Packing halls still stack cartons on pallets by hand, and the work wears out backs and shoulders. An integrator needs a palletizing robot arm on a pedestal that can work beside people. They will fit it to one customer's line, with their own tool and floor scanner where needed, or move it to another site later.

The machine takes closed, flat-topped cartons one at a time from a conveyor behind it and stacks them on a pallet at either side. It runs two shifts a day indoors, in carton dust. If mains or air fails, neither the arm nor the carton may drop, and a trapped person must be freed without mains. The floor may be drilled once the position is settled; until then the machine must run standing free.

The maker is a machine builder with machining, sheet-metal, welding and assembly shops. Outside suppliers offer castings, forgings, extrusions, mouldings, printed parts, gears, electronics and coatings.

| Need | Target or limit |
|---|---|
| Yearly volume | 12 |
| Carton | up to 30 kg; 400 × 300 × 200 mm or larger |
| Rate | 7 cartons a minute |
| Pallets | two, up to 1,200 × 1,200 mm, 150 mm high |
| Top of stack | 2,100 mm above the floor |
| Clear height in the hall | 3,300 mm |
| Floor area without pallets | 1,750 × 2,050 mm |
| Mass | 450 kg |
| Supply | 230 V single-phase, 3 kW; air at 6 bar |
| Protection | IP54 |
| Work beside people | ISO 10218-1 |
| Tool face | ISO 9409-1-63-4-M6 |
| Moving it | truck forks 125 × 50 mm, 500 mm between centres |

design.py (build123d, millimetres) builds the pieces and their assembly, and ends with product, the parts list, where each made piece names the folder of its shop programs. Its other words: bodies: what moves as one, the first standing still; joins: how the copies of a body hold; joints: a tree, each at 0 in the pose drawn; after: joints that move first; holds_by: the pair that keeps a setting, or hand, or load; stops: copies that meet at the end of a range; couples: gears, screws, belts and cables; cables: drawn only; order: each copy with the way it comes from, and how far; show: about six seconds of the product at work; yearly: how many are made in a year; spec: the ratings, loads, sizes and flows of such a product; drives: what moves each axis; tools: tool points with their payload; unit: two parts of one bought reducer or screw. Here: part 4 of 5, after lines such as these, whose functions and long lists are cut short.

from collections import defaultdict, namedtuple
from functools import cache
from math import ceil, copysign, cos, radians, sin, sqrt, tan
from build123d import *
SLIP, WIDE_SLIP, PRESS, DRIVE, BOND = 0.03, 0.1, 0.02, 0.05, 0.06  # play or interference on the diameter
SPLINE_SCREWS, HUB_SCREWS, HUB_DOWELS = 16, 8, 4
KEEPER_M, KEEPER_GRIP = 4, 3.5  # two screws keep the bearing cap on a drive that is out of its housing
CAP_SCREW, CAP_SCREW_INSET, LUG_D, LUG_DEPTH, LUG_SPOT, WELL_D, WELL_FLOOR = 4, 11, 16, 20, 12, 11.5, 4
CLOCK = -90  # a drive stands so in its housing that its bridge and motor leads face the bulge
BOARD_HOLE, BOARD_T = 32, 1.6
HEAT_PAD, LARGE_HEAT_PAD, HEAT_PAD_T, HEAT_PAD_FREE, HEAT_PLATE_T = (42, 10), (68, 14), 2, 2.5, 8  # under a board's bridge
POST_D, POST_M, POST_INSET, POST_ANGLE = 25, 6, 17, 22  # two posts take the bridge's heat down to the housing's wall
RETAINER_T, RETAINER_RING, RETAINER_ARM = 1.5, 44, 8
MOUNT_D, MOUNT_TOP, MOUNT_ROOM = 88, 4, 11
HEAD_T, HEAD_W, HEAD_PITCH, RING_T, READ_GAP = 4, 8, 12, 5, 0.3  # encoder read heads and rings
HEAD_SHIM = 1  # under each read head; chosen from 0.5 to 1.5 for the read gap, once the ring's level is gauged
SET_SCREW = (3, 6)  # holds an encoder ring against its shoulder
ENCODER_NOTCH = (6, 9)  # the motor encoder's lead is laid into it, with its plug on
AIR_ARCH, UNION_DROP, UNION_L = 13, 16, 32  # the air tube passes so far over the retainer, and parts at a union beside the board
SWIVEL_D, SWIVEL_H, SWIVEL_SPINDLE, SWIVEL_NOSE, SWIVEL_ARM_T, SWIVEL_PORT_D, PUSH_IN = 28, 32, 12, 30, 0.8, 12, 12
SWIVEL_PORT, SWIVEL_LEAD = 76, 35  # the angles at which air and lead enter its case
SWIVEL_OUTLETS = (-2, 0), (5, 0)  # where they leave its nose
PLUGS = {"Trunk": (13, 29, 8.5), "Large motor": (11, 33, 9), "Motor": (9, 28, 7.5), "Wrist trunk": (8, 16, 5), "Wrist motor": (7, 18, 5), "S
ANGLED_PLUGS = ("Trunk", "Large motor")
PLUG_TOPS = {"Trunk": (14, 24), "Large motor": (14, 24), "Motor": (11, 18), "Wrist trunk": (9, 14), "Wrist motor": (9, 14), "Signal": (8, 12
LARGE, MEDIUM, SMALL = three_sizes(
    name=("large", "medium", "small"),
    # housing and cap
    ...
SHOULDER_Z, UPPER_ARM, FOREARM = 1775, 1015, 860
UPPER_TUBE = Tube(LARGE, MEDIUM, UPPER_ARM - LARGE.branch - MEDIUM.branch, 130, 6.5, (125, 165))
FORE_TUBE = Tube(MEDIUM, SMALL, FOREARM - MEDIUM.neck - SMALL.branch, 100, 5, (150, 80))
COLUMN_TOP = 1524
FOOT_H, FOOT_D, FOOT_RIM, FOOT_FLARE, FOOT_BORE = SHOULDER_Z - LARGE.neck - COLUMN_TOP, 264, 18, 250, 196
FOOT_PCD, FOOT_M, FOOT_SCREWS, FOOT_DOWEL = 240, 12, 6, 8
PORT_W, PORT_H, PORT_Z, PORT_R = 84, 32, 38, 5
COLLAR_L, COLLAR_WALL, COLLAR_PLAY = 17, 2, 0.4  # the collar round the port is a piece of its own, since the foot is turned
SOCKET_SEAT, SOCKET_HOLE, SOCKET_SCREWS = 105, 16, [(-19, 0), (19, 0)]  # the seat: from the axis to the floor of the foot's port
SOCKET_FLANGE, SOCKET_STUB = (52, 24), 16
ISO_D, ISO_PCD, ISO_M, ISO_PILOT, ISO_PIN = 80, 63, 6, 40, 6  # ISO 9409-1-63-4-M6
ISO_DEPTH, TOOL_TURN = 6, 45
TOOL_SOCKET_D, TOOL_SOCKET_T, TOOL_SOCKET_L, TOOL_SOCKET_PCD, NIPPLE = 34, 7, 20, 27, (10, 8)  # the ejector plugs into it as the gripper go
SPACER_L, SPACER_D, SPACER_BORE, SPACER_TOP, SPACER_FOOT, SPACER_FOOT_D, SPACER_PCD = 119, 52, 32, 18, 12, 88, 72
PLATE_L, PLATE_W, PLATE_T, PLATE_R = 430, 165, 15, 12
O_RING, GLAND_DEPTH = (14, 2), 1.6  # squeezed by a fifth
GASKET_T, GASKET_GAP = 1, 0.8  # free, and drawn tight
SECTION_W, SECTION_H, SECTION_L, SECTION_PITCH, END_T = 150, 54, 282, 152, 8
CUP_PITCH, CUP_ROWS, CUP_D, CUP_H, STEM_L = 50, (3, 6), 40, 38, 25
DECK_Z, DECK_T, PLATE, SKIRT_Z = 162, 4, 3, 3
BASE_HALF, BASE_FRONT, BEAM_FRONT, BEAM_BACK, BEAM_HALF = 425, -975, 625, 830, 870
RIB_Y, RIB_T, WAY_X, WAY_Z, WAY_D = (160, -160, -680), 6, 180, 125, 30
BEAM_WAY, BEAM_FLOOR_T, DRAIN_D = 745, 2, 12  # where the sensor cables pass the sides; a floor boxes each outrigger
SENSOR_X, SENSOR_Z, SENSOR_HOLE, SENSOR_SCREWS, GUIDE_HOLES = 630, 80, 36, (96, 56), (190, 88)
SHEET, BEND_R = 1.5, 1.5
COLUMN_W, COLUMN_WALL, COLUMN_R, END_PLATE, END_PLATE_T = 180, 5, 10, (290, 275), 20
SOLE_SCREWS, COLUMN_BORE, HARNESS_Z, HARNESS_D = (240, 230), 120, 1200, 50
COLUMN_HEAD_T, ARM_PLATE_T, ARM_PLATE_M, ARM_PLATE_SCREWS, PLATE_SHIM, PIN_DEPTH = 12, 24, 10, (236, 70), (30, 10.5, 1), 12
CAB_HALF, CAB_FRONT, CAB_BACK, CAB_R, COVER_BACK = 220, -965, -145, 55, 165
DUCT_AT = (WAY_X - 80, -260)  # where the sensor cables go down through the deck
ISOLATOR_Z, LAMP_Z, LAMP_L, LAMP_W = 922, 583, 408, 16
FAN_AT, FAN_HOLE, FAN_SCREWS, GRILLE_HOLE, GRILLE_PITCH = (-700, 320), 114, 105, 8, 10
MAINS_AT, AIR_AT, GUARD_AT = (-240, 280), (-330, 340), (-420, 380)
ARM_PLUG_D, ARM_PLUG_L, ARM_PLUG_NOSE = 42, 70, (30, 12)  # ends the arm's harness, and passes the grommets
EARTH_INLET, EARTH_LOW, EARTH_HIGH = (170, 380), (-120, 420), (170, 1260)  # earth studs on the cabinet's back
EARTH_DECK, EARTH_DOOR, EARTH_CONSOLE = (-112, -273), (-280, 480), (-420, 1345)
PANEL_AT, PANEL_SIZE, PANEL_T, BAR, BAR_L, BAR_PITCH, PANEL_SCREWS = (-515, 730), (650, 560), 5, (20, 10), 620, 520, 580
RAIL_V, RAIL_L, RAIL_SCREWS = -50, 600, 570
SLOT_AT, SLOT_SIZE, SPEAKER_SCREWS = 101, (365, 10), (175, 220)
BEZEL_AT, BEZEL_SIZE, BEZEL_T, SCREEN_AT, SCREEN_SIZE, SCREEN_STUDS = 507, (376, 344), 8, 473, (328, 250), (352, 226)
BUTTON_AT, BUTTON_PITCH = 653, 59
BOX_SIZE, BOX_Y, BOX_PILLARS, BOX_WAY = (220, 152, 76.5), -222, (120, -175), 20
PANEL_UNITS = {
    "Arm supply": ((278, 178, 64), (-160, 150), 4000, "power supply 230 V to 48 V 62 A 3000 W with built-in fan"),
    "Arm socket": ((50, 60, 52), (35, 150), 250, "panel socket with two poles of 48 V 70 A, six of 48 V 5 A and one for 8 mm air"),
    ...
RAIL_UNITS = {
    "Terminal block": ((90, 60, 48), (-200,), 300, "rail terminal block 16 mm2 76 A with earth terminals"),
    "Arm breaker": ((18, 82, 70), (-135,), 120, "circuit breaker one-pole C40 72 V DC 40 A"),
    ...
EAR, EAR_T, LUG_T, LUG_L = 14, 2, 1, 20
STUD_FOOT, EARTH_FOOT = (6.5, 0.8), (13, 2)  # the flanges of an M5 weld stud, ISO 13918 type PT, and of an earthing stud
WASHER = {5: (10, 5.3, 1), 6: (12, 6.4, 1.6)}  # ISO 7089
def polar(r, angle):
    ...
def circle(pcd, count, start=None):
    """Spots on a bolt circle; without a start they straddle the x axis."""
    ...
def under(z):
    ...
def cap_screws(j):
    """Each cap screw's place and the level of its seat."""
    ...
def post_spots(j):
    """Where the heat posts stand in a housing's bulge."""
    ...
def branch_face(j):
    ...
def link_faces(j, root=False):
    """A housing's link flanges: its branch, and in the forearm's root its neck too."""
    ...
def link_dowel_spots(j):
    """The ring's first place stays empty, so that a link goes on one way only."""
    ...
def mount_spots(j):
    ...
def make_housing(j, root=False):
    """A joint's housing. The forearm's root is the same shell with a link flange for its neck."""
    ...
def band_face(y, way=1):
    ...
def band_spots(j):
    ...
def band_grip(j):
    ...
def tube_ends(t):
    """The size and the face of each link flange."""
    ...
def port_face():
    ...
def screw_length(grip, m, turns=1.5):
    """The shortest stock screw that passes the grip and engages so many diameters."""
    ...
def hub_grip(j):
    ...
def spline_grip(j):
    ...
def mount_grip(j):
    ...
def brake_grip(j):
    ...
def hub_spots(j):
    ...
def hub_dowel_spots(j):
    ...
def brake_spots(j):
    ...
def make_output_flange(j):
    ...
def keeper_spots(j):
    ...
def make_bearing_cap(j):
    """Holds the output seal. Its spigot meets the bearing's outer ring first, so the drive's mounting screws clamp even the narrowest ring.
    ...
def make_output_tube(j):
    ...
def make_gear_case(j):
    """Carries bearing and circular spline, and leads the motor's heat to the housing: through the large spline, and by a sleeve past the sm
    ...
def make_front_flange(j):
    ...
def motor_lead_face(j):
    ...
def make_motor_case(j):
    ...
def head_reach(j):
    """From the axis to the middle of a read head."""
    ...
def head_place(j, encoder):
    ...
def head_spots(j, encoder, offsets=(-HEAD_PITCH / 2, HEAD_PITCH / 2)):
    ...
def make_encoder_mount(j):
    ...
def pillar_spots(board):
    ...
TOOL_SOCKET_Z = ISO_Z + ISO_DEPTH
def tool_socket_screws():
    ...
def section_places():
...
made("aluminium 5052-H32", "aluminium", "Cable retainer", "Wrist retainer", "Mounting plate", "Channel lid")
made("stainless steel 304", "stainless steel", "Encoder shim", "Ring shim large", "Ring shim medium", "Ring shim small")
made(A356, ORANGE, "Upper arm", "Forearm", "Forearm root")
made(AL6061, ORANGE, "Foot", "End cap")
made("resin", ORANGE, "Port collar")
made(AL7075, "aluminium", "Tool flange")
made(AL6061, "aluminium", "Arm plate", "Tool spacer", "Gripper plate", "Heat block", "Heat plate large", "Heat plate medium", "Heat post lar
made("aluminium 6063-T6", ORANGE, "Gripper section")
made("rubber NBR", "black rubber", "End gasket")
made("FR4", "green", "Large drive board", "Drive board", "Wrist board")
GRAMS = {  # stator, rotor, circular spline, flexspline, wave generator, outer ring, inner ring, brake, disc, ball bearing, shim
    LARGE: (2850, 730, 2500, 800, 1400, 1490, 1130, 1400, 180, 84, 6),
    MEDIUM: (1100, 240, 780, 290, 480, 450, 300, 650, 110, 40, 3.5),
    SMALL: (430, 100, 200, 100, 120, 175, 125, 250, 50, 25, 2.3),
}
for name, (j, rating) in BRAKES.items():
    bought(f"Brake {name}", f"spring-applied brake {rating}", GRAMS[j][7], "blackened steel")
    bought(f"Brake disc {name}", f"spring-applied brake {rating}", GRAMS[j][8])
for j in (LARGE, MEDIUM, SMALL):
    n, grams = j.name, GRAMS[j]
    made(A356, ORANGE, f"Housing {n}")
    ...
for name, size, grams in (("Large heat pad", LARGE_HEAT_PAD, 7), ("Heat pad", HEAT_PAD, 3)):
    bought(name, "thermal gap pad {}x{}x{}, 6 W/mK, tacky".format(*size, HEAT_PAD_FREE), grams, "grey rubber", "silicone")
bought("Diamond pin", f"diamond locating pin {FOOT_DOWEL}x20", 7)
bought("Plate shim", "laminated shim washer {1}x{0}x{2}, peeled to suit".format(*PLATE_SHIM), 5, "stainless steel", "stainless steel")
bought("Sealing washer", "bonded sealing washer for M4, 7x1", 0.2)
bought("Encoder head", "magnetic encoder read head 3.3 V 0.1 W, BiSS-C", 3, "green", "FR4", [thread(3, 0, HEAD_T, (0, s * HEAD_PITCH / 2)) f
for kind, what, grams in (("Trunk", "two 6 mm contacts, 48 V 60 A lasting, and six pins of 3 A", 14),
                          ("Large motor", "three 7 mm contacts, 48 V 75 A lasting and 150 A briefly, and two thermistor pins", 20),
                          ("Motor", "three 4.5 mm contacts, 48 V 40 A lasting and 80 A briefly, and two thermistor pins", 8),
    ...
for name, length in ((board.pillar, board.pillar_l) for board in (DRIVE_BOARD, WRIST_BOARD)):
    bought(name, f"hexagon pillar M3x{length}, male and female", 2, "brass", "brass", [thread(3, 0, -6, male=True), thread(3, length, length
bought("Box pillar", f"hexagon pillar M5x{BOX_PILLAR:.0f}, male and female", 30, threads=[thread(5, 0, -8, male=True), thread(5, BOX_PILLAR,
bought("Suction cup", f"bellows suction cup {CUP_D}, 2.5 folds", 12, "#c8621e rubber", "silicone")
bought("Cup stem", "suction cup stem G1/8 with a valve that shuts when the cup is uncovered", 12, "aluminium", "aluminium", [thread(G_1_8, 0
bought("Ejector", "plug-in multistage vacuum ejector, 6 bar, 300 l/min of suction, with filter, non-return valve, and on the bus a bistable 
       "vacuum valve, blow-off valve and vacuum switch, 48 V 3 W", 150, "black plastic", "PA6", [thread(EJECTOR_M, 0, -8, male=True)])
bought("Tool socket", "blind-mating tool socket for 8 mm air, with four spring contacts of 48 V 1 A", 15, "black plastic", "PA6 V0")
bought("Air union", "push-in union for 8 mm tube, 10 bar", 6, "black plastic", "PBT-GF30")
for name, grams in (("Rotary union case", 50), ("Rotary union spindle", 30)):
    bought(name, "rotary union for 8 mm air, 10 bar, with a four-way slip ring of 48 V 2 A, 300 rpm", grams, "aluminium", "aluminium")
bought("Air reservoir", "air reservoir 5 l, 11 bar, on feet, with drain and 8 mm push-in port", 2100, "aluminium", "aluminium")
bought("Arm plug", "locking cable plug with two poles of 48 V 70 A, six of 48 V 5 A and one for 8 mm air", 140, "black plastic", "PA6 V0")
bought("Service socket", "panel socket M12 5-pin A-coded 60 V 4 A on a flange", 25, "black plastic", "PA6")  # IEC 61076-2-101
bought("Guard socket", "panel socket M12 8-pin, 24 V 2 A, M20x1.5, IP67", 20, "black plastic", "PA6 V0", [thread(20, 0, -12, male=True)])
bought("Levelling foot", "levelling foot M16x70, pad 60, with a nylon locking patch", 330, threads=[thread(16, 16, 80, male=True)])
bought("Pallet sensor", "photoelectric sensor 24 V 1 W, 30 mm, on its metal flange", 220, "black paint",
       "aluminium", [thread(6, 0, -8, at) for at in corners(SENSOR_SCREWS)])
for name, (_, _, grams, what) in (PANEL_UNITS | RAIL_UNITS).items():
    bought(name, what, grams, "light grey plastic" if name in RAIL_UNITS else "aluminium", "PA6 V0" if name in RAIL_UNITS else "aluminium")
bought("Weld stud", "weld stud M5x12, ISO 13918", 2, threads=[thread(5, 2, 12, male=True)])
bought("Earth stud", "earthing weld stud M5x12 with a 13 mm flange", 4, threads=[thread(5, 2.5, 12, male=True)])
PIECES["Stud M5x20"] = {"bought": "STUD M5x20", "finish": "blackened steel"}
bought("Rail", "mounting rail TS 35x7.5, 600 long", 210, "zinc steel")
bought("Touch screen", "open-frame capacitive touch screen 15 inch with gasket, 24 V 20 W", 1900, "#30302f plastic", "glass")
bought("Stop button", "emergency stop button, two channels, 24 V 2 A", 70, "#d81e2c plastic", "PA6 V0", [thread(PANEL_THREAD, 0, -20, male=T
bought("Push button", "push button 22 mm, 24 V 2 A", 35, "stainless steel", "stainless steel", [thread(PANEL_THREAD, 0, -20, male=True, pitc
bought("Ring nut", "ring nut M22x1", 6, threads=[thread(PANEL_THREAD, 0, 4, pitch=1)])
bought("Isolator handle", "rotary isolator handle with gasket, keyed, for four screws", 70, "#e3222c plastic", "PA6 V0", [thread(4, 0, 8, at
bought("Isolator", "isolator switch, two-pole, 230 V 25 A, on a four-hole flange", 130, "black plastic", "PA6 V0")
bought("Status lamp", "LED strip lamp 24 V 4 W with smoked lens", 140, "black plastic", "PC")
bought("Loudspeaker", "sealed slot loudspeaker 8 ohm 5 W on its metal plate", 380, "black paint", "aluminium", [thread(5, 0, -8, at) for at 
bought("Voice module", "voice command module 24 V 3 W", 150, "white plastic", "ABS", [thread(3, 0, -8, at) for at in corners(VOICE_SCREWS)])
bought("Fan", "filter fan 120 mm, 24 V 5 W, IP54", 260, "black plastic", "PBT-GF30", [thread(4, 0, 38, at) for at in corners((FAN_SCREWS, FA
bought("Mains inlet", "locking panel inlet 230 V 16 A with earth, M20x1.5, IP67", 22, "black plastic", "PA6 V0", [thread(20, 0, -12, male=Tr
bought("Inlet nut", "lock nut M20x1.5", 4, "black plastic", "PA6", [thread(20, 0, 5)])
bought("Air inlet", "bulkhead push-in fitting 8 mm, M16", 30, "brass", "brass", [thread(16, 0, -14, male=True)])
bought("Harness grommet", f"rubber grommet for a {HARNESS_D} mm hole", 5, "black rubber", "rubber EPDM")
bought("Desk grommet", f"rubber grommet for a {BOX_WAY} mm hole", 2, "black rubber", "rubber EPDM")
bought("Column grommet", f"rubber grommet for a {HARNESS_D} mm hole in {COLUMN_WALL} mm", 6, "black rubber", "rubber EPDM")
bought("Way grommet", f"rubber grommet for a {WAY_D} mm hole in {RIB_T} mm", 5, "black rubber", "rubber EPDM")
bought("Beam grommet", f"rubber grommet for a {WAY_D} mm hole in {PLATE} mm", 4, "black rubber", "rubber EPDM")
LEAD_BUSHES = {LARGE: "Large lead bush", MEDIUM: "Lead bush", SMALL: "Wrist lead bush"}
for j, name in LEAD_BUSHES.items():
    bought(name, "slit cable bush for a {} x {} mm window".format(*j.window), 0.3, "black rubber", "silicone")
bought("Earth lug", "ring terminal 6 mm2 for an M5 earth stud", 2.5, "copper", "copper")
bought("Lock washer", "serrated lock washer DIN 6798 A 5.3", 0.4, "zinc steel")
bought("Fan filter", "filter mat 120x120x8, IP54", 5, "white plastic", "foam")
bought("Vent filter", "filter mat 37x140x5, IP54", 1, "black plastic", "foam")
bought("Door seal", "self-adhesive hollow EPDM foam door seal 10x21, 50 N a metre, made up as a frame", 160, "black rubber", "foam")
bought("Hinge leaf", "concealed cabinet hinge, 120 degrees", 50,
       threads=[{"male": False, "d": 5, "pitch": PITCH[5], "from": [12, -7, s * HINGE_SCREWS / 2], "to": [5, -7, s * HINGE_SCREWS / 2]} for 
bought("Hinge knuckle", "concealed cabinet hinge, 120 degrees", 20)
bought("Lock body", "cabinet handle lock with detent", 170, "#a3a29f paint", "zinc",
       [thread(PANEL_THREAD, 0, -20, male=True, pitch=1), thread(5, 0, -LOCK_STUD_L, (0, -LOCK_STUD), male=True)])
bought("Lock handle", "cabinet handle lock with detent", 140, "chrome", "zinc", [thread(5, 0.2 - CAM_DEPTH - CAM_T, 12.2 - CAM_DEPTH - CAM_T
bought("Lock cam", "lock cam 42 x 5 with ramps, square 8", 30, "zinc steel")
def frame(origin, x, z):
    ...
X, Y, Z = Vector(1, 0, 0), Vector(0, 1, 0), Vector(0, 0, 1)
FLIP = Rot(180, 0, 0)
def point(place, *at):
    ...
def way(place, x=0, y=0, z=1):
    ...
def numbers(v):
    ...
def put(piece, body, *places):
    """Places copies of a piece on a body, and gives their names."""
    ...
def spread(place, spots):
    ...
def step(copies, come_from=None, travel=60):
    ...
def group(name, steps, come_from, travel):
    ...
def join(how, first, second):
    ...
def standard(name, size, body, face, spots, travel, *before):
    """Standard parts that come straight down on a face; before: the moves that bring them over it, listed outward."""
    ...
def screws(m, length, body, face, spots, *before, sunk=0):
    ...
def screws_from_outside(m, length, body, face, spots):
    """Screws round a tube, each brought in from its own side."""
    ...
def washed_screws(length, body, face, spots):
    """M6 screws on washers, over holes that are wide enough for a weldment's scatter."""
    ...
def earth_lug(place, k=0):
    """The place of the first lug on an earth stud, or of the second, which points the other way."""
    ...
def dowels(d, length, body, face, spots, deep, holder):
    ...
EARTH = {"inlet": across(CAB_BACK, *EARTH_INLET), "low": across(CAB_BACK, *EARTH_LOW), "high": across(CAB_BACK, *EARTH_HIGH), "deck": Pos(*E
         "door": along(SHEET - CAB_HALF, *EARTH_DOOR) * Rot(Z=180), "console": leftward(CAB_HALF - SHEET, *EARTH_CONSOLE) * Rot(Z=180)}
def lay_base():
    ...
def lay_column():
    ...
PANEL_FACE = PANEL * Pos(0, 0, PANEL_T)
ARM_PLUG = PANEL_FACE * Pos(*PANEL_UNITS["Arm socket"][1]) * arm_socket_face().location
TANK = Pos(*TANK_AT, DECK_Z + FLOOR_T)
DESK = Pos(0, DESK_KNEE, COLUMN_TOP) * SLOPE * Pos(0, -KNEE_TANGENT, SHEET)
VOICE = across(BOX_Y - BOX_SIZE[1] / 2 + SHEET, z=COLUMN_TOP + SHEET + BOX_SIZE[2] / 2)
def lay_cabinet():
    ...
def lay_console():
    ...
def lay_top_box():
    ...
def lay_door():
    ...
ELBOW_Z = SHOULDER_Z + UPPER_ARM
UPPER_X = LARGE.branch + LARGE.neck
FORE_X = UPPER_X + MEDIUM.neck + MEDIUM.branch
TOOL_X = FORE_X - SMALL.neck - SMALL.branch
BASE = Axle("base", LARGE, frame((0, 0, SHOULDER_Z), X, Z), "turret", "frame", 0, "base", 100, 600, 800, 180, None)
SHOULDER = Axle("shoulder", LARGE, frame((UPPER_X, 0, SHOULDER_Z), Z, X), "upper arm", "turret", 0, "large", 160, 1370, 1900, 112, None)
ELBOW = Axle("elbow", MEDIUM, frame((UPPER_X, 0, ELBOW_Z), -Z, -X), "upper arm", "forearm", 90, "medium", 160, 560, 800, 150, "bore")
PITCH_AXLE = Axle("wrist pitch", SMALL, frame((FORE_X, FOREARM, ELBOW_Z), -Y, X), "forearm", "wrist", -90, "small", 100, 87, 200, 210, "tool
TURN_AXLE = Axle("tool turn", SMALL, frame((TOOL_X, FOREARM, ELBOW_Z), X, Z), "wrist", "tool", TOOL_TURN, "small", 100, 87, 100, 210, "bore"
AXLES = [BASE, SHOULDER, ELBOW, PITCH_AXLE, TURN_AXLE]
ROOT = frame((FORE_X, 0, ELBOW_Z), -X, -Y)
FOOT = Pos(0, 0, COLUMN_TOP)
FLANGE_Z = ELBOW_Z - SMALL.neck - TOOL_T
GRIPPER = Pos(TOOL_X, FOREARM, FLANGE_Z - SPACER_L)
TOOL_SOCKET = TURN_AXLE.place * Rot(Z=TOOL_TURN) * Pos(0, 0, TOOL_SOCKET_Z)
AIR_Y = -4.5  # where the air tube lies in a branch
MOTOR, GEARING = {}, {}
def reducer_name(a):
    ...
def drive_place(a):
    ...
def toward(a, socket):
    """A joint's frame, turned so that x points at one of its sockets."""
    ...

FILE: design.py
def lay_cartridge(a):
    """Builds a joint's drive aside, pushes it in through the housing's neck and screws it tight. Gives its output flange too."""
    j, n, at, z = a.size, a.size.name, drive_place(a), way(a.place)
    out, rotor = a.place * Rot(Z=a.turn), f"{a.name} rotor"
    for piece, grams in zip(("Circular spline", "Flexspline", "Wave generator"), GRAMS[j][2:]):
        bought(f"{piece} {reducer_name(a)}", f"high-torque strain wave reducer set, size {j.reducer}, ratio {a.ratio}, hollow, with friction shims under its hub", grams)
    fixed = lambda piece, *places: put(f"{piece} {n}", a.case, *(places or [at]))
    driven = lambda piece: put(f"{piece} {n}", a.output, out)
    spinning = lambda piece, *places: put(f"{piece} {n}", rotor, *(places or [at]))
    level = lambda height, base=at: base * Pos(0, 0, height)
    flange = put("Tool flange", a.output, out) if a is TURN_AXLE else driven("Output flange")
    tube, output_ring, big_inner = (driven(p) for p in ("Output tube", "Output ring", "Output bearing inner"))
    cap, gear_case, front, case, stator, mount, bush = (fixed(p) for p in ("Bearing cap", "Gear case", "Front flange", "Motor case", "Stator", "Encoder mount", "Tail bush"))
    lead_bush = put(LEAD_BUSHES[j], a.case, at * motor_lead_face(j).location)
    output_seal, shaft_seal, shim = fixed("Output seal"), fixed("Shaft seal"), fixed("Bearing shim")
    shaft, magnets, motor_ring, bore_seal = (spinning(p) for p in ("Rotor shaft", "Rotor", "Motor ring", "Bore seal"))
    brake = put(f"Brake {a.brake}", a.case, at) + put(f"Brake disc {a.brake}", rotor, at)
    seats = level(j.front_bearing_z), level(j.rear_bearing_z)
    outer, inner = fixed("Ball bearing outer", *seats), spinning("Ball bearing inner", *seats)
    spline = put(f"Circular spline {reducer_name(a)}", a.case, at)
    cup = put(f"Flexspline {reducer_name(a)}", a.output, out)
    wave = put(f"Wave generator {reducer_name(a)}", rotor, at)
    MOTOR[a.name], GEARING[a.name] = stator + magnets, wave + cup
    for first, second in ((cap, output_seal), (flange, big_inner), (front, shaft_seal + outer[:1]), (shaft, inner + wave + bore_seal), (mount, bush), (case, lead_bush)):
        join("press", first, second)
    for first, second in ((case, stator), (shaft, magnets), (tube, flange)):
        join("glue", first, second)  # epoxy

    def set_screw(body, base, bore, end):
        m, length = SET_SCREW
        return standard(f"Set screw M{m}x{length}", f"ISO4026 M{m}x{length}", body, base * set_screw_face((bore - SLIP) / 2 + length, end).location, [(0, 0)], 20)

    motor = [step(front), step(shaft_seal, -z, 20), step([outer[0], inner[0]], z, 20),
             *group(f"{a.name} rotor", [step(shaft), step(magnets, z, 150), step(bore_seal, -z, 10)], z, 60), step(wave, -z, 30),
             *group(f"{a.name} stator", [step(case), step(stator, -z, 120), step(lead_bush, way(at, 0, -1, 0), 10)], z, 150), step([outer[1], inner[1]], z, 60)]
    roof = j.mount_top - MOUNT_TOP
    below, above = level(roof) * head_place(j, "motor encoder") * FLIP, level(j.mount_top) * head_place(j, "output encoder")
    shims, heads = put("Encoder shim", a.case, below, above), put("Encoder head", a.case, *(seat * Pos(0, 0, HEAD_SHIM) for seat in (below, above)))
    encoders = [step(mount), step(bush, z, 10), step(shims[:1], -z, 20), step(heads[:1], -z, 20), step(shims[1:], z, 10), step(heads[1:], z, 10),
                screws(3, 8, a.case, level(j.mount_top), head_spots(j, "motor encoder")),
                screws(3, 8, a.case, level(roof) * FLIP, [(x, -y) for x, y in head_spots(j, "output encoder")])]
    pin = [] if a is TURN_AXLE else [link_dowels(j, a.output, out * under(j.link_z).location, flange)]
    steps = [step(flange), *pin, dowels(j.dowel, j.dowel_l, a.output, level(j.flange_top, out), hub_dowel_spots(j), j.dowel_l / 2, flange),
             step(tube, z, 60), *group(f"{a.name} bearing cap", [step(cap), step(output_seal, -z, 20)], z, 300),
             step(fixed("Output bearing outer") + big_inner, z, 300), step(put(f"Ring shim {n}", a.output, level(j.bearing_top, out)), z, 300),
             step(driven("Bearing clamp"), z, 300), step(cup, z, 300),
             screws(j.hub_m, screw_length(hub_grip(j), j.hub_m, 1.25), a.output, level(j.hub_z + j.hub_t, out), hub_spots(j)), step(gear_case, z, 300),
             screws(KEEPER_M, 8, a.case, level(j.gear_case_z - KEEPER_GRIP) * FLIP, keeper_spots(j), sunk=j.bearing_cap_t),
             step(spline, z, 220), *group(f"{a.name} motor", motor, z, 220),
             screws(j.spline_m, screw_length(spline_grip(j), j.spline_m), a.case, level(j.sleeve_top), circle(j.spline_pcd, SPLINE_SCREWS)),
             step(shim, z, 70), step(brake, z, 70), step(motor_ring, z, 30), set_screw(rotor, at, j.ring_seat, j.shaft_end), *group(f"{a.name} encoders", encoders, z, 30),
             screws(j.brake_m, screw_length(brake_grip(j), j.brake_m, 1.25), a.case, level(j.brake_z + brake_grip(j)), brake_spots(j), sunk=j.brake_m),
             step(output_ring, z, 15), set_screw(a.output, out, j.tube_seat, j.tube_end)]
    return flange, [*group(f"{a.name} cartridge", steps, -z, 300),
                    screws(j.mount_m, screw_length(mount_grip(j), j.mount_m), a.case, level(j.housing_end - mount_grip(j)) * FLIP, mount_spots(j))]


def union_spot(a):
    """Where the air tube runs down beside a joint's board."""
    return polar(a.size.lane, SWIVEL_PORT + CLOCK) if a is TURN_AXLE else (a.size.lane, AIR_Y)


def lay_retainer(a):
    """The retainer and its screws; in the last joint one of them holds the rotary union's arm too."""
    j, z, at = a.size, way(a.place), drive_place(a)
    seat, spots = at * Pos(0, 0, j.retainer_z + RETAINER_T), pillar_spots(j.board)
    steps = [step(put(j.board.retainer, a.case, at * Pos(0, 0, j.retainer_z)), z, 20)]
    if a is TURN_AXLE:
        case, spindle = put("Rotary union case", a.case, at), put("Rotary union spindle", a.output, at)
        join("press", spindle, [f"Output tube {j.name}-{len(PLACES[f'Output tube {j.name}'])}"])
        steps += [step(case + spindle, z, 60), screws(3, 8, a.case, seat * Pos(0, 0, SWIVEL_ARM_T), [spots.pop(1)])]
    return [*steps, screws(3, 8, a.case, seat, spots)]


def lay_board(a):
    """From the cap's side: what cools the bridge, the board, the retainer and the plugs."""
    j, z = a.size, way(a.place)
    level = lambda height: drive_place(a) * Pos(0, 0, height)
    pad = put("Large heat pad" if j is LARGE else "Heat pad", a.case, level(j.board_z) * Pos(0, -j.board.bridge))
    if post_spots(j):
        sink, seat = put(f"Heat plate {j.name}", a.case, a.place * Pos(0, 0, j.heat_z)), j.heat_z + HEAT_PLATE_T
        steps = [step(put(f"Heat post {j.name}", a.case, *spread(a.place, post_spots(j))), z, 30), step(sink, z, 30),
                 *washed_screws(screw_length(seat - j.seam_z + WASHER[POST_M][2], POST_M), a.case, a.place * Pos(0, 0, seat), post_spots(j))]
    else:
        sink = put("Heat block", a.case, level(j.mount_top) * Pos(0, -j.board.bridge))
        join("glue", sink, [f"Encoder mount {j.name}-{len(PLACES[f'Encoder mount {j.name}'])}"])  # epoxy
        steps = [step(sink, z, 20)]
    join("glue", pad, sink)
    board, sockets, plugs = put(j.board.name, a.case, level(j.board_z)), [], []
    for name, (kind, r) in j.board.sockets.items():
        place = toward(a, name) * Pos(r, 0, j.board_z + BOARD_T)
        sockets += put(f"{kind} socket", a.case, place)
        if name != a.spare:
            plugs += put(f"{kind} plug", a.case, place)
            join("press", plugs[-1:], sockets[-1:])  # the plugs latch, and pull out by hand
    join("solder", board, sockets)
    union = put("Air union", a.case, a.place * Pos(*union_spot(a), j.retainer_z - UNION_DROP))
    pillars = lambda height: step(put(j.board.pillar, a.case, *spread(level(height), pillar_spots(j.board))), z, 10)
    return [*steps, step(pad, z, 10), pillars(j.mount_top), step(union, z, 80), *group(f"{a.name} board", [step(board), step(sockets, z, 10)], z, 20),
            pillars(j.board_z + BOARD_T), *lay_retainer(a), step(plugs, z, 20)]


def link_dowels(j, body, face, holder):
    return dowels(j.dowel, j.dowel_l, body, face, link_dowel_spots(j), j.dowel_l / 2, holder)


def lay_band(j, body, face, side, lips):
    """Clamps two link flanges that meet in this face; the screws go in from the side given."""
    at = frame(face.position, side.cross(way(face)), way(face))
    tapped, drilled = put(f"Tapped band {j.name}", body, at * Rot(Z=180)), put(f"Drilled band {j.name}", body, at)
    join("clamp", tapped + drilled, lips)
    return [step(tapped, -side, j.lip_d // 2 + 2), step(drilled, side, j.lip_d // 2 + 2),
            screws(j.band_m, screw_length(band_grip(j), j.band_m), body, at * band_face(j.band_seat).location, band_spots(j), sunk=j.r // 2)]


def lay_tube(piece, t, body, at, come_from):
    tube = put(piece, body, at)
    return tube, group(piece.lower(), [step(tube), *(link_dowels(j, body, at * face.location, tube) for j, face in tube_ends(t))], come_from, 30)


def lay_cap(j, at, body, housing):
    strip, z = put(f"Cap strip {j.name}", body, at), way(at)
    join("glue", strip, housing)
    wells = [(x, y, seat + WELL_FLOOR) for x, y, seat in cap_screws(j)]
    return [step(strip, z, 160), step(put(f"Cap {j.name}", body, at), z, 160), step(put("Sealing washer", body, *spread(at, wells)), z, 160),
            screws(CAP_SCREW, 12, body, at * Pos(0, 0, 1), wells)]

def lay_arm():
    """Each joint is built and run in on the bench. On the machine it is held by a band at each end, and comes off without its neighbours being opened."""
    housing, flange, joint = {}, {}, {}
    for a, come_from in zip(AXLES, (Z, X, Z, Y, -X)):
        housing[a.name] = put(f"Housing {a.size.name}", a.case, a.place)
        flange[a.name], cartridge = lay_cartridge(a)
        joint[a.name] = group(f"{a.name} joint", [step(housing[a.name]), *cartridge, *lay_board(a)], come_from, 30)
    foot, root, port = put("Foot", "frame", FOOT), put("Forearm root", "forearm", ROOT), FOOT * port_face().location
    upper_arm, fit_upper_arm = lay_tube("Upper arm", UPPER_TUBE, "upper arm", Pos(UPPER_X, 0, SHOULDER_Z + LARGE.branch), Z)
    forearm, fit_forearm = lay_tube("Forearm", FORE_TUBE, "forearm", frame((FORE_X, MEDIUM.neck, ELBOW_Z), -X, Y), Y)
    at_output = lambda a, side, other: lay_band(a.size, a.output, a.place * Pos(0, 0, a.size.link_z), side, flange[a.name] + other)
    at_branch = lambda a, side, other: lay_band(a.size, a.case, a.place * branch_face(a.size).location, side, housing[a.name] + other)
    aslant = (X + Y).normalized()
    return [step(foot, Z, 30), screws(FOOT_M, 40, "frame", FOOT * Pos(0, 0, FOOT_RIM), circle(FOOT_PCD, FOOT_SCREWS), sunk=FOOT_H),
            step(put("Port collar", "frame", port), -X, 40), step(put("Service socket", "frame", port * Pos(0, 0, COLLAR_WALL)), -X, 40),
            screws(3, 12, "frame", port * Pos(0, 0, COLLAR_WALL + 3), SOCKET_SCREWS, sunk=COLLAR_L),
            *joint["base"], *at_output(BASE, aslant, foot), *joint["shoulder"], *at_output(SHOULDER, Y, housing["base"]),
            *fit_upper_arm, *at_branch(SHOULDER, aslant, upper_arm), *joint["elbow"], *at_branch(ELBOW, aslant, upper_arm),
            step(root, X, 30), *at_output(ELBOW, Y, root), *fit_forearm, *lay_band(MEDIUM, "forearm", ROOT * link_faces(MEDIUM, True)[1].location, X, root + forearm),
            *joint["wrist pitch"], *at_branch(PITCH_AXLE, X, forearm), *joint["tool turn"], *at_output(PITCH_AXLE, Y, housing["tool turn"]),
            *(s for a in AXLES for s in lay_cap(a.size, a.place, a.case, housing[a.name])), *lay_cap(MEDIUM, ROOT, "forearm", root)]


def lay_tool():
    t, face, below = "tool", Pos(TOOL_X, FOREARM, FLANGE_Z) * Rot(Z=TOOL_TURN), GRIPPER * Pos(0, 0, -PLATE_T)
    plate, lid = put("Gripper plate", t, GRIPPER), put("Channel lid", t, below)
    join("glue", lid, plate)  # epoxy, airtight
    steps = [dowels(ISO_PIN, 12, t, face * FLIP, [(ISO_PCD / 2, 0)], 7, ["Tool flange-1"]), step(put("Tool socket", t, TOOL_SOCKET), -Z, 30),
             screws(3, 8, t, TOOL_SOCKET * Pos(0, 0, TOOL_SOCKET_T / 2) * FLIP, tool_socket_screws(), sunk=TOOL_SOCKET_T), step(put("Tool spacer", t, GRIPPER), -Z, 20),
             *screws_from_outside(ISO_M, 30, t, GRIPPER * Pos(0, 0, SPACER_L - SPACER_TOP) * FLIP, circle(ISO_PCD, 4, 0)),
             *group("gripper plate", [step(plate), step(lid, -Z, 10), step(put("Ejector", t, GRIPPER), Z, 12)], -Z, 140),
             screws(6, 16, t, GRIPPER * Pos(0, 0, 6.5 - PLATE_T) * FLIP, circle(SPACER_PCD, 4), sunk=PLATE_T)]
    PIECES["O-ring"] = {"bought": "ORING {}x{}".format(*O_RING)}
    for k, at in enumerate(spread(below, section_places())):
        parts = [step(put("Gripper section", t, at)), step(put("O-ring", t, at * Pos(0, 0, -GLAND_DEPTH / 2)), Z, 10)]
        for end in (at * plane.location for plane in section_ends()):
            parts += [step(put("End gasket", t, end), way(end), 10), step(put("End cap", t, end * Pos(0, 0, GASKET_GAP)), way(end), 10),
                      screws(5, 16, t, end * Pos(0, 0, GASKET_GAP + END_T - 5), end_screws())]
        stems = put("Cup stem", t, *spread(at * Pos(0, 0, -SECTION_H), cup_spots()))
        cups = put("Suction cup", t, *spread(at * Pos(0, 0, -SECTION_H - STEM_L - CUP_H), cup_spots()))
        JOINS.extend([cup, stem, "press"] for cup, stem in zip(cups, stems))  # each cup's neck is stretched over a barb
        steps += group(f"gripper section {k + 1}", [*parts, step(stems, -Z, 10), step(cups, -Z, 12)], -Z, 20)
    return steps + [screws(6, 20, t, GRIPPER * Pos(0, 0, -6.5), section_screws(), sunk=PLATE_T)]


ORDER = lay_base() + lay_column() + lay_cabinet() + lay_door() + lay_console() + lay_arm() + lay_top_box() + lay_tool()

# ================================================================ Cables
CABLE_BEND = 3.1  # diameters
AIR_D, MAINS_D, POWER_D, CONTROL_D, LEAD_D, ENCODER_D = 8, 7, 4, 4, 3, 1.5
TRUNK = ("red rubber", "purple rubber", "black rubber")  # 48 V, control, 0 V
TRUNK_D, WRIST_D = (POWER_D, CONTROL_D, POWER_D), (3, 3.5, 3)
PHASE_D, THERMISTOR_PIN = {"Large motor": 5, "Motor": 3, "Wrist motor": 2}, 1.6
AIR = len(TRUNK)
# Where the three trunk leads and the air tube lie in a hollow shaft, seen from its socket, and in a branch.
IN_BORE = [(2.5, -5.5), (6, 0), (2.5, 5.5), (-4.5, 0)]
IN_BRANCH = [(0.5, 5.8), (3.6, -4.5), (6.8, 1), (AIR_Y, 0)]
UPPER_LANE, LOWER_LANE, RISER = 35, -133, -115  # on the mounting plate


def cable(d, finish, corners):
    """A cable by its corners, each a body and a point, with every corner rounded."""
    bodies, spots = zip(*corners)
    heads = [(b - a).normalized() for a, b in zip(spots, spots[1:])]
    marks = [(bodies[0], spots[0], heads[0])]
    for body, spot, before, after in zip(bodies[1:], spots[1:], heads, heads[1:]):
        reach = CABLE_BEND * d * tan(radians(before.get_angle(after) / 2))
        marks += [(body, spot - before * reach, before), (body, spot + after * reach, after)] if reach > 2 else [(body, spot, (before + after).normalized())]
    marks.append((bodies[-1], spots[-1], heads[-1]))
    marks = [m for k, m in enumerate(marks) if k in (0, len(marks) - 1) or (m[1] - marks[k - 1][1]).length > 1]
    return {"d": d, "finish": finish, "through": [[body, [round(c, 2) for c in spot], numbers(head)] for body, spot, head in marks]}


def on(body, place, *spots):
    return [(body, point(place, *spot)) for spot in spots]


def fixed(*spots):
    return on("frame", Pos(), *spots)


def arch(a, socket, d, pin, to, across=None):
    """Up out of a plug, or sideways out of an angled one, and over to the radius at which the lead goes down."""
    kind, r = a.size.board.sockets[socket]
    (width, _, pitch), (low, high) = PLUGS[kind], (a.size.board_z + BOARD_T + z for z in PLUG_TOPS[kind])
    y = pin * pitch
    if kind in ANGLED_PLUGS:
        start = [(r + copysign(width / 2, to - r), y, (low + high) / 2)]
    else:
        start = [(r, y, high), (r, y, high + CABLE_BEND * d + 1.5)]
    return on(a.case, toward(a, socket), *start, (to, y if across is None else across, start[-1][2]))


def down_bore(a, k):
    return on(a.case, toward(a, "bore"), (*IN_BORE[k], a.size.tube_end - 10))


def out_of_branch(a, k):
    j, (y, z) = a.size, (c * (1 if a.size is SMALL or k == AIR else 1.4) for c in IN_BRANCH[k])
    return on(a.case, a.place, (j.lane, y, z + j.lane_end), (j.branch + 10, y, z))


def bore_lead(a, k, d):
    return arch(a, "wrist" if a is ELBOW else "bore", d, k - 1, *IN_BORE[k]) + down_bore(a, k)


def branch_lead(a, k, d):
    return arch(a, "branch", d, k - 1, a.size.lane) + out_of_branch(a, k)


def air_through(a):
    """Up the hollow shaft, over the board, and down and out through the branch."""
    high = a.size.retainer_z + AIR_ARCH
    over = on(a.case, a.place, (a.size.lane, AIR_Y, high))
    return down_bore(a, AIR) + on(a.case, toward(a, "bore"), (*IN_BORE[AIR], high)) + over + out_of_branch(a, AIR)


def through_root(k):
    y, z = IN_BRANCH[k]
    return on("forearm", ROOT, (MEDIUM.branch + 10, y, z), (z, y, z), (z, y, MEDIUM.out_z))


def joint_leads(a):
    """Motor, its thermistor, brake and both encoders, each to its socket on the joint's board."""
    j, exit_z, kind = a.size, motor_lead_face(a.size).origin.Z, a.size.board.sockets["motor"][0]
    edge, lane, pitch = j.board.d / 2 + 4, j.lane + 6, PLUGS[kind][2]
    wires = [*((k, PHASE_D[kind], colour) for k, colour in zip((-1, 0, 1), ("yellow", "blue", "white"))), (THERMISTOR_PIN, ENCODER_D, "grey")]
    to_winding = lambda y: on(a.case, toward(a, "motor"), (lane, y, exit_z), (sqrt((j.stator_d / 2 - 2.5) ** 2 - y**2), y, exit_z))
    leads = [cable(d, f"{colour} rubber", arch(a, "motor", d, k, lane) + to_winding(k * pitch)) for k, d, colour in wires]
    leads.append(cable(LEAD_D, "grey rubber",
                       arch(a, "brake", LEAD_D, 0, lane) + on(a.case, toward(a, "brake"), (lane, 0, j.brake_z + 5), (j.brake_d / 2, 0, j.brake_z + 5))))
    for name, level in (("motor encoder", j.mount_z + ENCODER_NOTCH[1] - 1), ("output encoder", j.mount_top + HEAD_SHIM + HEAD_T / 2)):
        leads.append(cable(ENCODER_D, "grey rubber", arch(a, name, ENCODER_D, 0, edge) + on(a.case, toward(a, name), (edge, 0, level), (head_reach(j) + HEAD_W / 2, 0, level))))
    return leads


def terminal(name, side, along, high, which=0):
    """From a terminal in the top (1) or bottom (-1) of a unit on the mounting plate, out to the lane that passes it."""
    size, at, *_ = (PANEL_UNITS | RAIL_UNITS)[name]
    u, v = (at[which], RAIL_V) if name in RAIL_UNITS else at
    v += side * size[1] / 2
    lane = v + 70 if v > 200 else v - 50 if v < -200 else UPPER_LANE if v > RAIL_V else LOWER_LANE
    return on("frame", PANEL_FACE, (u + along, v, high), (u + along, lane, high))


def jumper(d, finish, high, first, second, riser=RISER):
    a, b = terminal(*first[:3], high, *first[3:]), terminal(*second[:3], high, *second[3:])
    if abs(a[1][1].Y - b[1][1].Y) < 0.1:
        return cable(d, finish, [a[0], b[0]])
    levels = [UPPER_LANE, LOWER_LANE][:: 1 if a[1][1].Z > b[1][1].Z else -1] if abs(a[1][1].Z - b[1][1].Z) > 0.1 else []
    return cable(d, finish, a + on("frame", PANEL_FACE, *((riser, v, high) for v in levels)) + b[::-1])


def to_column(start, x, y):
    """On from a lane: to the back of the cabinet, through the grommet, and into the column."""
    last, back, z = start[-1][1], CAB_BACK - 42 + y, HARNESS_Z - y
    return start + fixed((last.X, back, last.Z), (last.X, back, z), (x, back, z), (x, y, z))


def to_arm(k):
    """From the arm's plug in the cabinet to the top of the foot."""
    x, y, _ = point(toward(BASE, "bore"), *IN_BORE[k], 0)
    start = on("frame", ARM_PLUG, (*IN_BORE[k], ARM_PLUG_L), (*IN_BORE[k], ARM_PLUG_L + 40 + 10 * k))
    return to_column(start, x, y) + fixed((x, y, COLUMN_TOP + FOOT_H))


def behind_desk(x, down, deep):
    return on("frame", DESK, (x, -down, -deep - 50), (x, -down, -deep))


def to_lug(stud, k, straight, body="frame"):
    return on(body, earth_lug(EARTH[stud], k), (0, LUG_L + straight, 3), (0, LUG_L, 3))


def arm_cables():
    cables = [lead for a in AXLES for lead in joint_leads(a)]
    for k, (colour, d, thin) in enumerate(zip(TRUNK, TRUNK_D, WRIST_D)):
        cables += [cable(d, colour, to_arm(k) + bore_lead(BASE, k, d)[::-1]), cable(d, colour, branch_lead(BASE, k, d) + bore_lead(SHOULDER, k, d)[::-1]),
                   cable(d, colour, branch_lead(SHOULDER, k, d) + branch_lead(ELBOW, k, d)[::-1]),
                   cable(thin, colour, bore_lead(ELBOW, k, thin) + through_root(k) + branch_lead(PITCH_AXLE, k, thin)[::-1]),
                   cable(thin, colour, bore_lead(PITCH_AXLE, k, thin) + branch_lead(TURN_AXLE, k, thin)[::-1])]
    air = to_arm(AIR) + air_through(BASE) + air_through(SHOULDER) + air_through(ELBOW)[::-1] + through_root(AIR)
    a, at, nose = TURN_AXLE, drive_place(TURN_AXLE), SMALL.tube_end - SWIVEL_NOSE
    air += air_through(PITCH_AXLE)[::-1] + out_of_branch(a, AIR)[::-1]
    air += on(a.case, a.place, *((*union_spot(a), z) for z in (SMALL.retainer_z - UNION_DROP - UNION_L - 5, SWIVEL_INLET)))
    air += on(a.case, at * swivel_port_face().location, (0, 0, -PUSH_IN))
    rise = arch(a, "tool", LEAD_D, 0, 0)[:2]
    rise += on(a.case, at, (*polar(SWIVEL_D / 2, SWIVEL_LEAD), rise[1][1].Z - ELBOW_Z))
    # From the rotary union's spindle on, tube and lead turn with the tool as one.
    tube, lead = (on(a.output, at, (*spot, z), (*spot, TOOL_SOCKET_Z + TOOL_SOCKET_L)) for spot, z in zip(SWIVEL_OUTLETS, (nose + PUSH_IN, nose)))
    # Up to the rotary union the air tube is six lengths, joined by the union under each joint's cap; it is drawn as one
    return cables + [cable(AIR_D, "blue plastic", run) for run in (air, tube)] + [cable(LEAD_D, "grey rubber", run) for run in (rise, lead)]

def cabinet_cables():
    mains, plus, minus, control = (MAINS_D, "black rubber"), (POWER_D, "red rubber"), (POWER_D, "black rubber"), (CONTROL_D, "grey rubber")
    cables = [jumper(*mains, 20, ("Breaker", -1, 0), ("Mains filter", 1, 30)), jumper(*mains, 20, ("Mains filter", 1, -30), ("Control supply", -1, 20)),
              jumper(*mains, 12, ("Mains filter", 1, -42), ("Arm supply", -1, 125), 130),
              jumper(*plus, 20, ("Arm supply", -1, 25), ("Arm breaker", 1, 0)), jumper(*plus, 20, ("Arm breaker", -1, 0), ("Contactor", -1, -10)),
              jumper(*plus, 20, ("Contactor", 1, -10), ("Contactor", 1, -10, 1)),
              jumper(*plus, 12, ("Contactor", -1, -10, 1), ("Terminal block", -1, 35)), jumper(*minus, 20, ("Arm supply", -1, -30), ("Terminal block", 1, 10)),
              jumper(*plus, 20, ("Terminal block", -1, 20), ("Brake chopper", 1, 10)), jumper(*minus, 20, ("Terminal block", -1, 0), ("Brake chopper", 1, -10)),
              jumper(*control, 20, ("Control supply", 1, 0), ("Controller", -1, -10)), jumper(*control, 28, ("Control supply", 1, -20), ("Safety relay", 1, 18)),
              jumper(*control, 20, ("Safety relay", 1, 10), ("Controller", -1, -90)), jumper(*control, 36, ("Controller", -1, -70), ("Valve unit", 1, 0), 58),
              jumper(*control, 20, ("Arm supply", -1, 63), ("Aux breaker", 1, 0)), jumper(*control, 44, ("Aux breaker", -1, 0), ("Safety relay", -1, -16)),
              jumper(*plus, 12, ("Terminal block", 1, -35), ("Arm socket", -1, -18)), jumper(*minus, 28, ("Terminal block", 1, -25), ("Arm socket", -1, -10)),
              jumper(*control, 52, ("Safety relay", -1, -16), ("Release diodes", -1, 0)), jumper(*control, 36, ("Release diodes", 1, 4), ("Arm socket", -1, -4)),
              jumper(*control, 44, ("Controller", -1, -80), ("Arm socket", -1, 18)),
              jumper(AIR_D, "blue plastic", 36, ("Valve unit", 1, 10), ("Arm socket", -1, 5)),
              jumper(*control, 28, ("Safety relay", -1, 5), ("Contactor", -1, 12)), jumper(*control, 20, ("Safety relay", -1, -5), ("Contactor", -1, 12, 1)),
              jumper(*plus, 56, ("Contactor", 1, 8, 1), ("Precharge relay", 1, 0)), jumper(*control, 60, ("Safety relay", -1, 0), ("Precharge relay", -1, -4)),
              jumper(*plus, 6, ("Precharge relay", -1, 4), ("Precharge resistor", 1, 8)), jumper(*plus, 12, ("Precharge resistor", 1, -11), ("Contactor", -1, 0, 1))]
    front, switch = PANEL_AT[0] - PANEL_SIZE[0] / 2 - 10, CAB_FRONT + SHEET + 62

    def round_front(start, y):
        """On from a lane, past the mounting plate's front edge."""
        return start + fixed((start[-1][1].X, y, start[-1][1].Z))

    def above(along, high):
        return terminal("Controller", 1, along, high)

    breaker = round_front(terminal("Breaker", 1, 0, 20), front)
    cables += [cable(*mains, fixed((CAB_HALF - 16, *MAINS_AT), (150, *MAINS_AT), (150, front - 15, MAINS_AT[1]),
                                   (150, front - 15, ISOLATOR_Z - 10), (0, front - 15, ISOLATOR_Z - 10), (0, switch, ISOLATOR_Z - 10))),
               cable(*mains, breaker + fixed((breaker[-1][1].X, front, ISOLATOR_Z + 10), (0, front, ISOLATOR_Z + 10), (0, switch, ISOLATOR_Z + 10)))]
    earth, (y, z) = (POWER_D, "green rubber"), MAINS_AT
    upper, lower = to_lug("inlet", 0, 40), to_lug("inlet", 1, 70)
    cables += [cable(*earth, fixed((CAB_HALF - 16, y, z + 7), (EARTH_INLET[0], y, z + 7)) + lower),
               cable(*earth, terminal("Terminal block", -1, -35, 12) + on("frame", PANEL_FACE, (-315, LOWER_LANE, 12), (-315, -290, 12)) + upper)]
    (x, z), loop = EARTH_LOW, EARTH_DOOR[1] - 150
    to_door = to_lug("low", 0, 40)[::-1] + fixed((x, CAB_BACK - 80, z + LUG_L + 40), (x, CAB_BACK - 80, loop)) + to_lug("door", 0, 150 - LUG_L, "door")
    cables += [cable(*earth, to_door), cable(*earth, to_lug("low", 1, z - DECK_Z - 60)[::-1] + to_lug("deck", 0, 50)),
               cable(*earth, to_lug("high", 0, 20)[::-1] + to_lug("console", 0, 20))]
    valve = terminal("Valve unit", -1, 0, 35)
    cables.append(cable(AIR_D, "blue plastic", fixed((CAB_HALF - 12, *AIR_AT), (valve[0][1].X, *AIR_AT), (valve[0][1].X, valve[0][1].Y, AIR_AT[1])) + valve[:1]))
    branch, port = terminal("Valve unit", -1, 40, 35)[0], point(TANK, 0, 0, TANK_PORT - TANK_PORT_DEPTH)
    low = port.Z + TANK_PORT_DEPTH + 60
    cables.append(cable(AIR_D, "blue plastic", [branch] + fixed((branch[1].X, port.Y, low), (port.X, port.Y, low), tuple(port))))
    guard = terminal("Safety relay", -1, 16, 66)
    x, _, z = guard[-1][1]
    cables.append(cable(*control, guard + fixed((x, GUARD_AT[0], z), (x, *GUARD_AT), (CAB_HALF - 16, *GUARD_AT))))
    # console
    (stop, _), *keys, (release, _) = button_spots()
    cables += [cable(*control, round_front(terminal("Safety relay", 1, 0, high), front + 20) + behind_desk(stop + x, BUTTON_AT, 45 - BEZEL_T))
               for high, x in ((60, 4), (68, -4))]
    cables.append(cable(*control, round_front(terminal("Safety relay", 1, 0, 76), front + 20) + behind_desk(release, BUTTON_AT, 35 - BEZEL_T)))
    cables += [cable(*control, above(60 + 8 * k, 40 - 8 * k) + behind_desk(x, BUTTON_AT, 35 - BEZEL_T)) for k, (x, _) in enumerate(keys)]
    cables.append(cable(6, "black rubber", above(20, 30) + behind_desk(100, SCREEN_AT, 36 + SHEET)))
    voice_y, voice_z = VOICE.position.Y + 8, VOICE.position.Z
    cables += [cable(*control, above(-60, 30) + fixed((0, BOX_Y, 1300), (0, BOX_Y, voice_z), (0, voice_y, voice_z))),
               cable(*control, above(-40, 30) + behind_desk(100, SLOT_AT + 5, 34 + SHEET))]
    lamp = round_front(terminal("Controller", -1, 70, 45), front + 10)
    cables.append(cable(*control, lamp + fixed((0, front + 10, lamp[-1][1].Z), (0, CAB_FRONT + SHEET + 10, lamp[-1][1].Z))))
    fan = round_front(terminal("Control supply", 1, 20, 10), front + 25)
    x, y, z = fan[-1][1].X, FAN_AT[0], FAN_AT[1] + 60
    cables.append(cable(*control, fan + fixed((x, front + 25, z + 30), (x, y, z + 30), (x, y, z))))
    # through the base to the pallet sensors, and up the column to the service socket
    for s in (-1, 1):
        start, way_z = terminal("Controller", -1, -55 + 4 * s, 46 + 4 * s), WAY_Z + 4 * s
        x, y, z = start[-1][1]
        cables.append(cable(*control, start + fixed((DUCT_AT[0] - 30 + 4 * s, y, z), (DUCT_AT[0] + 4 * s, DUCT_AT[1], 300),
                                                    (DUCT_AT[0] + 4 * s, DUCT_AT[1], way_z), (WAY_X, DUCT_AT[1], way_z),
                                                    (WAY_X, BEAM_WAY, way_z), (s * (BASE_HALF + 30), BEAM_WAY, way_z),
                                                    (s * SENSOR_X, BEAM_WAY, SENSOR_Z), (s * SENSOR_X, BEAM_FRONT + PLATE + 55, SENSOR_Z))))
    port_z = COLUMN_TOP + PORT_Z
    return cables + [cable(*control, to_column(terminal("Release diodes", 1, -4, 58), -12, -12) + fixed((-45, 0, COLUMN_TOP - 100), (-45, 0, port_z), (SOCKET_STUB - SOCKET_SEAT - COLLAR_WALL, 0, port_z)))]


# Rails
#   230 V 16 A: mains inlet, isolator, breaker and filter to both supplies; three-core, black.
#   Earth, green: inlet to its stud on the cabinet, and on to the terminal block and its rail; bonds from the cabinet to door, console and base.
#   48 V 62 A, for the bridges alone: arm supply, 40 A breaker (sure to trip at 58), two contactors in series, terminal block, chopper (56 V) and
#     arm socket; red and black PTFE leads of 6 mm2 to the elbow, where a 20 A fuse feeds the wrist's of 4 mm2. It runs from board to board through
#     the hollow shafts, tied to each retainer. Each bridge and its capacitors hang on a fuse of their own: 40 A, and 12 A at the wrist.
#     Precharge: at a reset the first contactor closes with no load; the precharge relay then bridges the second with 10 ohm, which fills the
#     3.4 mF at 4.8 A at most. After 0.3 s, and once the boards report over 45 V, the second closes and the relay opens.
#   48 V 3 A, from ahead of the contactors through the aux breaker, the safety relay and the release diodes. The purple control cable has six
#     cores of 0.25 mm2:
#     LOGIC, always on: 3.3 V on each board for processors, encoders and CAN, and a 0.5 A fuse to the tool.
#     GATE, through two contacts in series: 12 V on each board for the gate drivers. Without it no bridge can switch.
#     BRAKE, through two contacts in series: the brake coils, 1 A in all. Without it every brake closes.
#     CANH, CANL, and TRIP, by which any board's second processor stops the machine.
#     None of these meets the bridges' rail, so an arm that feeds that rail as it sinks keeps neither its gates nor its brakes alive.
#   24 V 10 A: control supply, which limits its own current, to controller, safety relay and fan; the controller feeds screen, buttons, lamp,
#     voice module, valve and sensors.
#   Air, 6 bar: inlet, valve unit with its reservoir, arm socket, 8 mm tube through all five joints, rotary union, tool socket, ejector. It draws
#     40 kPa in the gripper's 2.6 l in half a second, and the 48 cups on a carton then lift 1350 N. If the supply fails, the pressure switch has the
#     carton set down on the reservoir's six seconds of air; if the tube does, the ejector's non-return valve and the cups' valves keep the vacuum in.
# Loads
#   Motors (base and shoulder 70 A, 105 at peak; elbow 38 A, 60; wrist 9 A, 21): the bridge on the joint's own board, three PTFE leads of 10 mm2,
#     4 at the elbow and 1.5 at the wrist, and the thermistor's twin lead. These currents flow between bridge and motor only; held to its motor's
#     watts, a bridge draws 35 A from the rail at most, 18 at the elbow and 10 at the wrist.
#   Brakes (0.35 A at most): a fuse and two switches in series on the joint's own board, a grey twin lead; a 33 V clamp lets them close in 30 ms.
#   Motor and output encoders: two BiSS inputs on the joint's own board, a six-core lead each. Both processors read them and the currents, and
#     each keeps speed, place and force within the limits. The second processors also exchange their angles over CAN and watch the whole arm's
#     clearance from column and cabinet.
#   Stop button (two channels), guard socket (two channels, for the site's scanner or light curtain) and TRIP: the safety relay. It has the
#     controller ramp the arm down; whatever that does, it opens BRAKE after 0.5 s, and GATE, both contactors and the precharge relay after 0.6.
#     It watches the back contacts of all three. The vacuum stays on.
#   Release button: the safety relay. While it is held after a stop, BRAKE is fed and GATE is not; the joint picked on the screen lets go, its
#     brake pulsed if it sinks fast.
#   Service socket: a five-core lead to the release diodes, with LOGIC, BRAKE, 0 V and the CAN pair, all past the safety relay; GATE isn't on it.
#     With the mains off, the machine's own 48 V battery box feeds LOGIC through one diode, and BRAKE through another while its button is held;
#     its own selector picks the joint over CAN. The relay's feeds have diodes too, so neither source feeds back into the other.
#   Start, pause and reset buttons: controller inputs, a twin lead each.
#   Pallet sensors: controller inputs, three-core leads through the base. Ejector, which ends the bus: the last board's tool socket, four-core lead,
#     through the rotary union's slip ring.
#   Fan: control supply, twin lead. Loudspeaker: the controller's audio output, twin lead.
CABLES = arm_cables() + cabinet_cables()


def copies(piece, shape):
    return [place * shape for place in PLACES[piece]]


if __name__ == "__main__":
    assembly = Compound(children=[
        *copies("Deck", make_deck()),  # Deck
        *copies("Column pad", make_column_pad()),  # Column pad
        *copies("Cross rib", make_cross_rib()),  # Cross rib
        *copies("Fork channel", make_fork_channel()),  # Fork channel
        *copies("Base side", make_base_side()),  # Base side
        *copies("Base front", make_base_front()),  # Base front
        *copies("Beam front", make_beam_front()),  # Beam front
        *copies("Beam back", make_beam_back()),  # Beam back
        *copies("Beam end", make_beam_end()),  # Beam end
        *copies("Block backing", make_block_backing()),  # Block backing
        *copies("Foot pad", make_foot_pad()),  # Foot pad
        *copies("Beam floor", make_beam_floor()),  # Beam floor
        *copies("Clinch nut M6", make_clinch_nut(6, 11, 4)),  # Clinch nut M6
        *copies("Earth stud", make_weld_stud(EARTH_FOOT)),  # Earth stud
        *copies("Levelling foot", make_levelling_foot()),  # Levelling foot
        *copies("Way grommet", make_grommet(WAY_D, RIB_T)),  # Way grommet
        *copies("Beam grommet", make_grommet(WAY_D, PLATE)),  # Beam grommet
        *copies("Corner block", make_corner_block()),  # Corner block
        *copies("Screw M8x20", make_cap_screw(8, 20)),  # Screw M8x20
        *copies("Pallet sensor", make_pallet_sensor()),  # Pallet sensor
        *copies("Button screw M6x10", make_button_screw(6, 10)),  # Button screw M6x10
        *copies("Ballast plate", make_ballast_plate()),  # Ballast plate
        *copies("Column sole", make_column_sole()),  # Column sole
        *copies("Column tube", make_column_tube()),  # Column tube
        *copies("Column head", make_column_head()),  # Column head
        *copies("Arm plate", make_arm_plate()),  # Arm plate
        *copies("Plate shim", make_plate_shim()),  # Plate shim
        *copies("Screw M10x30", make_cap_screw(10, 30)),  # Screw M10x30
        *copies("Cover back", make_cover_back()),  # Cover back
        *copies("Cover side", make_cover_side()),  # Cover side
        *copies("Diamond pin", make_diamond_pin(FOOT_DOWEL, 20, PIN_DEPTH)),  # Diamond pin
        *copies("Clinch nut M5", make_clinch_nut(5, 8.7, 2)),  # Clinch nut M5
        *copies("Screw M16x40", make_cap_screw(16, 40)),  # Screw M16x40
        *copies("Dowel 8x20", make_pin(8, 20)),  # Dowel 8x20
        *copies("Column grommet", make_grommet(HARNESS_D, COLUMN_WALL)),  # Column grommet
        *copies("Washer M6", make_washer(6)),  # Washer M6
        *copies("Screw M6x12", make_cap_screw(6, 12)),  # Screw M6x12
        *copies("Button screw M5x12", make_button_screw(5, 12)),  # Button screw M5x12
        *copies("Cover hatch", make_cover_hatch()),  # Cover hatch
        *copies("Button screw M5x8", make_button_screw(5, 8)),  # Button screw M5x8
        *copies("Cabinet floor", make_cabinet_floor()),  # Cabinet floor
        *copies("Cabinet shell", make_cabinet_shell()),  # Cabinet shell
        *copies("Cabinet back", make_cabinet_back()),  # Cabinet back
        *copies("Door frame", make_door_frame()),  # Door frame
        *copies("Console strap", make_console_strap()),  # Console strap
        *copies("Panel bar", make_panel_bar()),  # Panel bar
        *copies("Door seal", make_door_seal()),  # Door seal
        *copies("Status lamp", make_lamp()),  # Status lamp
        *copies("Harness grommet", make_grommet(HARNESS_D, SHEET)),  # Harness grommet
        *copies("Mounting plate", make_mounting_plate()),  # Mounting plate
        *copies("Rail", make_din_rail()),  # Rail
        *copies("Arm supply", make_panel_unit(PANEL_UNITS["Arm supply"][0])),  # Arm supply
        *copies("Screw M4x8", make_cap_screw(4, 8)),  # Screw M4x8
        *copies("Arm socket", make_arm_socket()),  # Arm socket
        *copies("Controller", make_panel_unit(PANEL_UNITS["Controller"][0])),  # Controller
        *copies("Brake chopper", make_panel_unit(PANEL_UNITS["Brake chopper"][0])),  # Brake chopper
        *copies("Valve unit", make_panel_unit(PANEL_UNITS["Valve unit"][0])),  # Valve unit
        *copies("Precharge resistor", make_panel_unit(PANEL_UNITS["Precharge resistor"][0])),  # Precharge resistor
        *copies("Mains filter", make_panel_unit(PANEL_UNITS["Mains filter"][0])),  # Mains filter
        *copies("Button screw M4x6", make_button_screw(4, 6)),  # Button screw M4x6
        *copies("Terminal block", make_rail_unit(RAIL_UNITS["Terminal block"][0])),  # Terminal block
        *copies("Arm breaker", make_rail_unit(RAIL_UNITS["Arm breaker"][0])),  # Arm breaker
        *copies("Aux breaker", make_rail_unit(RAIL_UNITS["Aux breaker"][0])),  # Aux breaker
        *copies("Contactor", make_rail_unit(RAIL_UNITS["Contactor"][0])),  # Contactor
        *copies("Precharge relay", make_rail_unit(RAIL_UNITS["Precharge relay"][0])),  # Precharge relay
        *copies("Release diodes", make_rail_unit(RAIL_UNITS["Release diodes"][0])),  # Release diodes
        *copies("Safety relay", make_rail_unit(RAIL_UNITS["Safety relay"][0])),  # Safety relay
        *copies("Control supply", make_rail_unit(RAIL_UNITS["Control supply"][0])),  # Control supply
        *copies("Breaker", make_rail_unit(RAIL_UNITS["Breaker"][0])),  # Breaker
        *copies("Fan", make_fan()),  # Fan
        *copies("Fan filter", make_fan_filter()),  # Fan filter
        *copies("Arm plug", make_arm_plug()),  # Arm plug
        *copies("Button screw M4x12", make_button_screw(4, 12)),  # Button screw M4x12
        *copies("Mains inlet", make_mains_inlet()),  # Mains inlet
        *copies("Inlet nut", make_inlet_nut()),  # Inlet nut
        *copies("Guard socket", make_guard_socket()),  # Guard socket
        *copies("Lock washer", make_lock_washer()),  # Lock washer
        *copies("Earth lug", make_earth_lug()),  # Earth lug
        *copies("Nut M5", make_nut(5, 8, 4.7)),  # Nut M5
        *copies("Air inlet", make_air_inlet()),  # Air inlet
        *copies("Thin nut M16", make_nut(16, 24, 8)),  # Thin nut M16
        *copies("Isolator handle", make_isolator_handle()),  # Isolator handle
        *copies("Isolator", make_isolator()),  # Isolator
        *copies("Screw M6x16", make_cap_screw(6, 16)),  # Screw M6x16
        *copies("Air reservoir", make_air_reservoir()),  # Air reservoir
        *copies("Door", make_door()),  # Door
        *copies("Hinge leaf", make_hinge_leaf()),  # Hinge leaf
        *copies("Hinge knuckle", make_hinge_knuckle()),  # Hinge knuckle
        *copies("Vent filter", make_vent_filter()),  # Vent filter
        *copies("Lock body", make_lock_body()),  # Lock body
        *copies("Lock handle", make_lock_handle()),  # Lock handle
        *copies("Ring nut", make_ring_nut()),  # Ring nut
        *copies("Screw M5x8", make_cap_screw(5, 8)),  # Screw M5x8
        *copies("Lock cam", make_lock_cam()),  # Lock cam
        *copies("Button screw M5x10", make_button_screw(5, 10)),  # Button screw M5x10
        *copies("Console band", make_console_band()),  # Console band
        *copies("Console desk", make_console_desk()),  # Console desk
        *copies("Screen bezel", make_screen_bezel()),  # Screen bezel
        *copies("Loudspeaker", make_loudspeaker()),  # Loudspeaker
        *copies("Weld stud", make_weld_stud(STUD_FOOT)),  # Weld stud
        *copies("Stud M5x20", make_stud(5, 20)),  # Stud M5x20
        *copies("Stop button", make_stop_button()),  # Stop button
        *copies("Push button", make_push_button()),  # Push button
        *copies("Washer M5", make_washer(5)),  # Washer M5
        *copies("Touch screen", make_touch_screen()),  # Touch screen
        *copies("Desk grommet", make_grommet(BOX_WAY, SHEET)),  # Desk grommet
        *copies("Housing large", make_housing(LARGE)),  # Housing large
        *copies("Output flange large", make_output_flange(LARGE)),  # Output flange large
        *copies("Output tube large", make_output_tube(LARGE)),  # Output tube large
        *copies("Output ring large", make_output_ring(LARGE)),  # Output ring large
        *copies("Output bearing inner large", make_bearing_inner(LARGE)),  # Output bearing inner large
        *copies("Bearing cap large", make_bearing_cap(LARGE)),  # Bearing cap large
        *copies("Gear case large", make_gear_case(LARGE)),  # Gear case large
        *copies("Front flange large", make_front_flange(LARGE)),  # Front flange large
        *copies("Motor case large", make_motor_case(LARGE)),  # Motor case large
        *copies("Stator large", make_stator(LARGE)),  # Stator large
        *copies("Encoder mount large", make_encoder_mount(LARGE)),  # Encoder mount large
        *copies("Tail bush large", make_tail_bush(LARGE)),  # Tail bush large
        *copies("Large lead bush", make_lead_bush(LARGE)),  # Large lead bush
        *copies("Lead bush", make_lead_bush(MEDIUM)),  # Lead bush
        *copies("Output seal large", make_output_seal(LARGE)),  # Output seal large
        *copies("Shaft seal large", make_shaft_seal(LARGE)),  # Shaft seal large
        *copies("Bearing shim large", make_bearing_shim(LARGE)),  # Bearing shim large
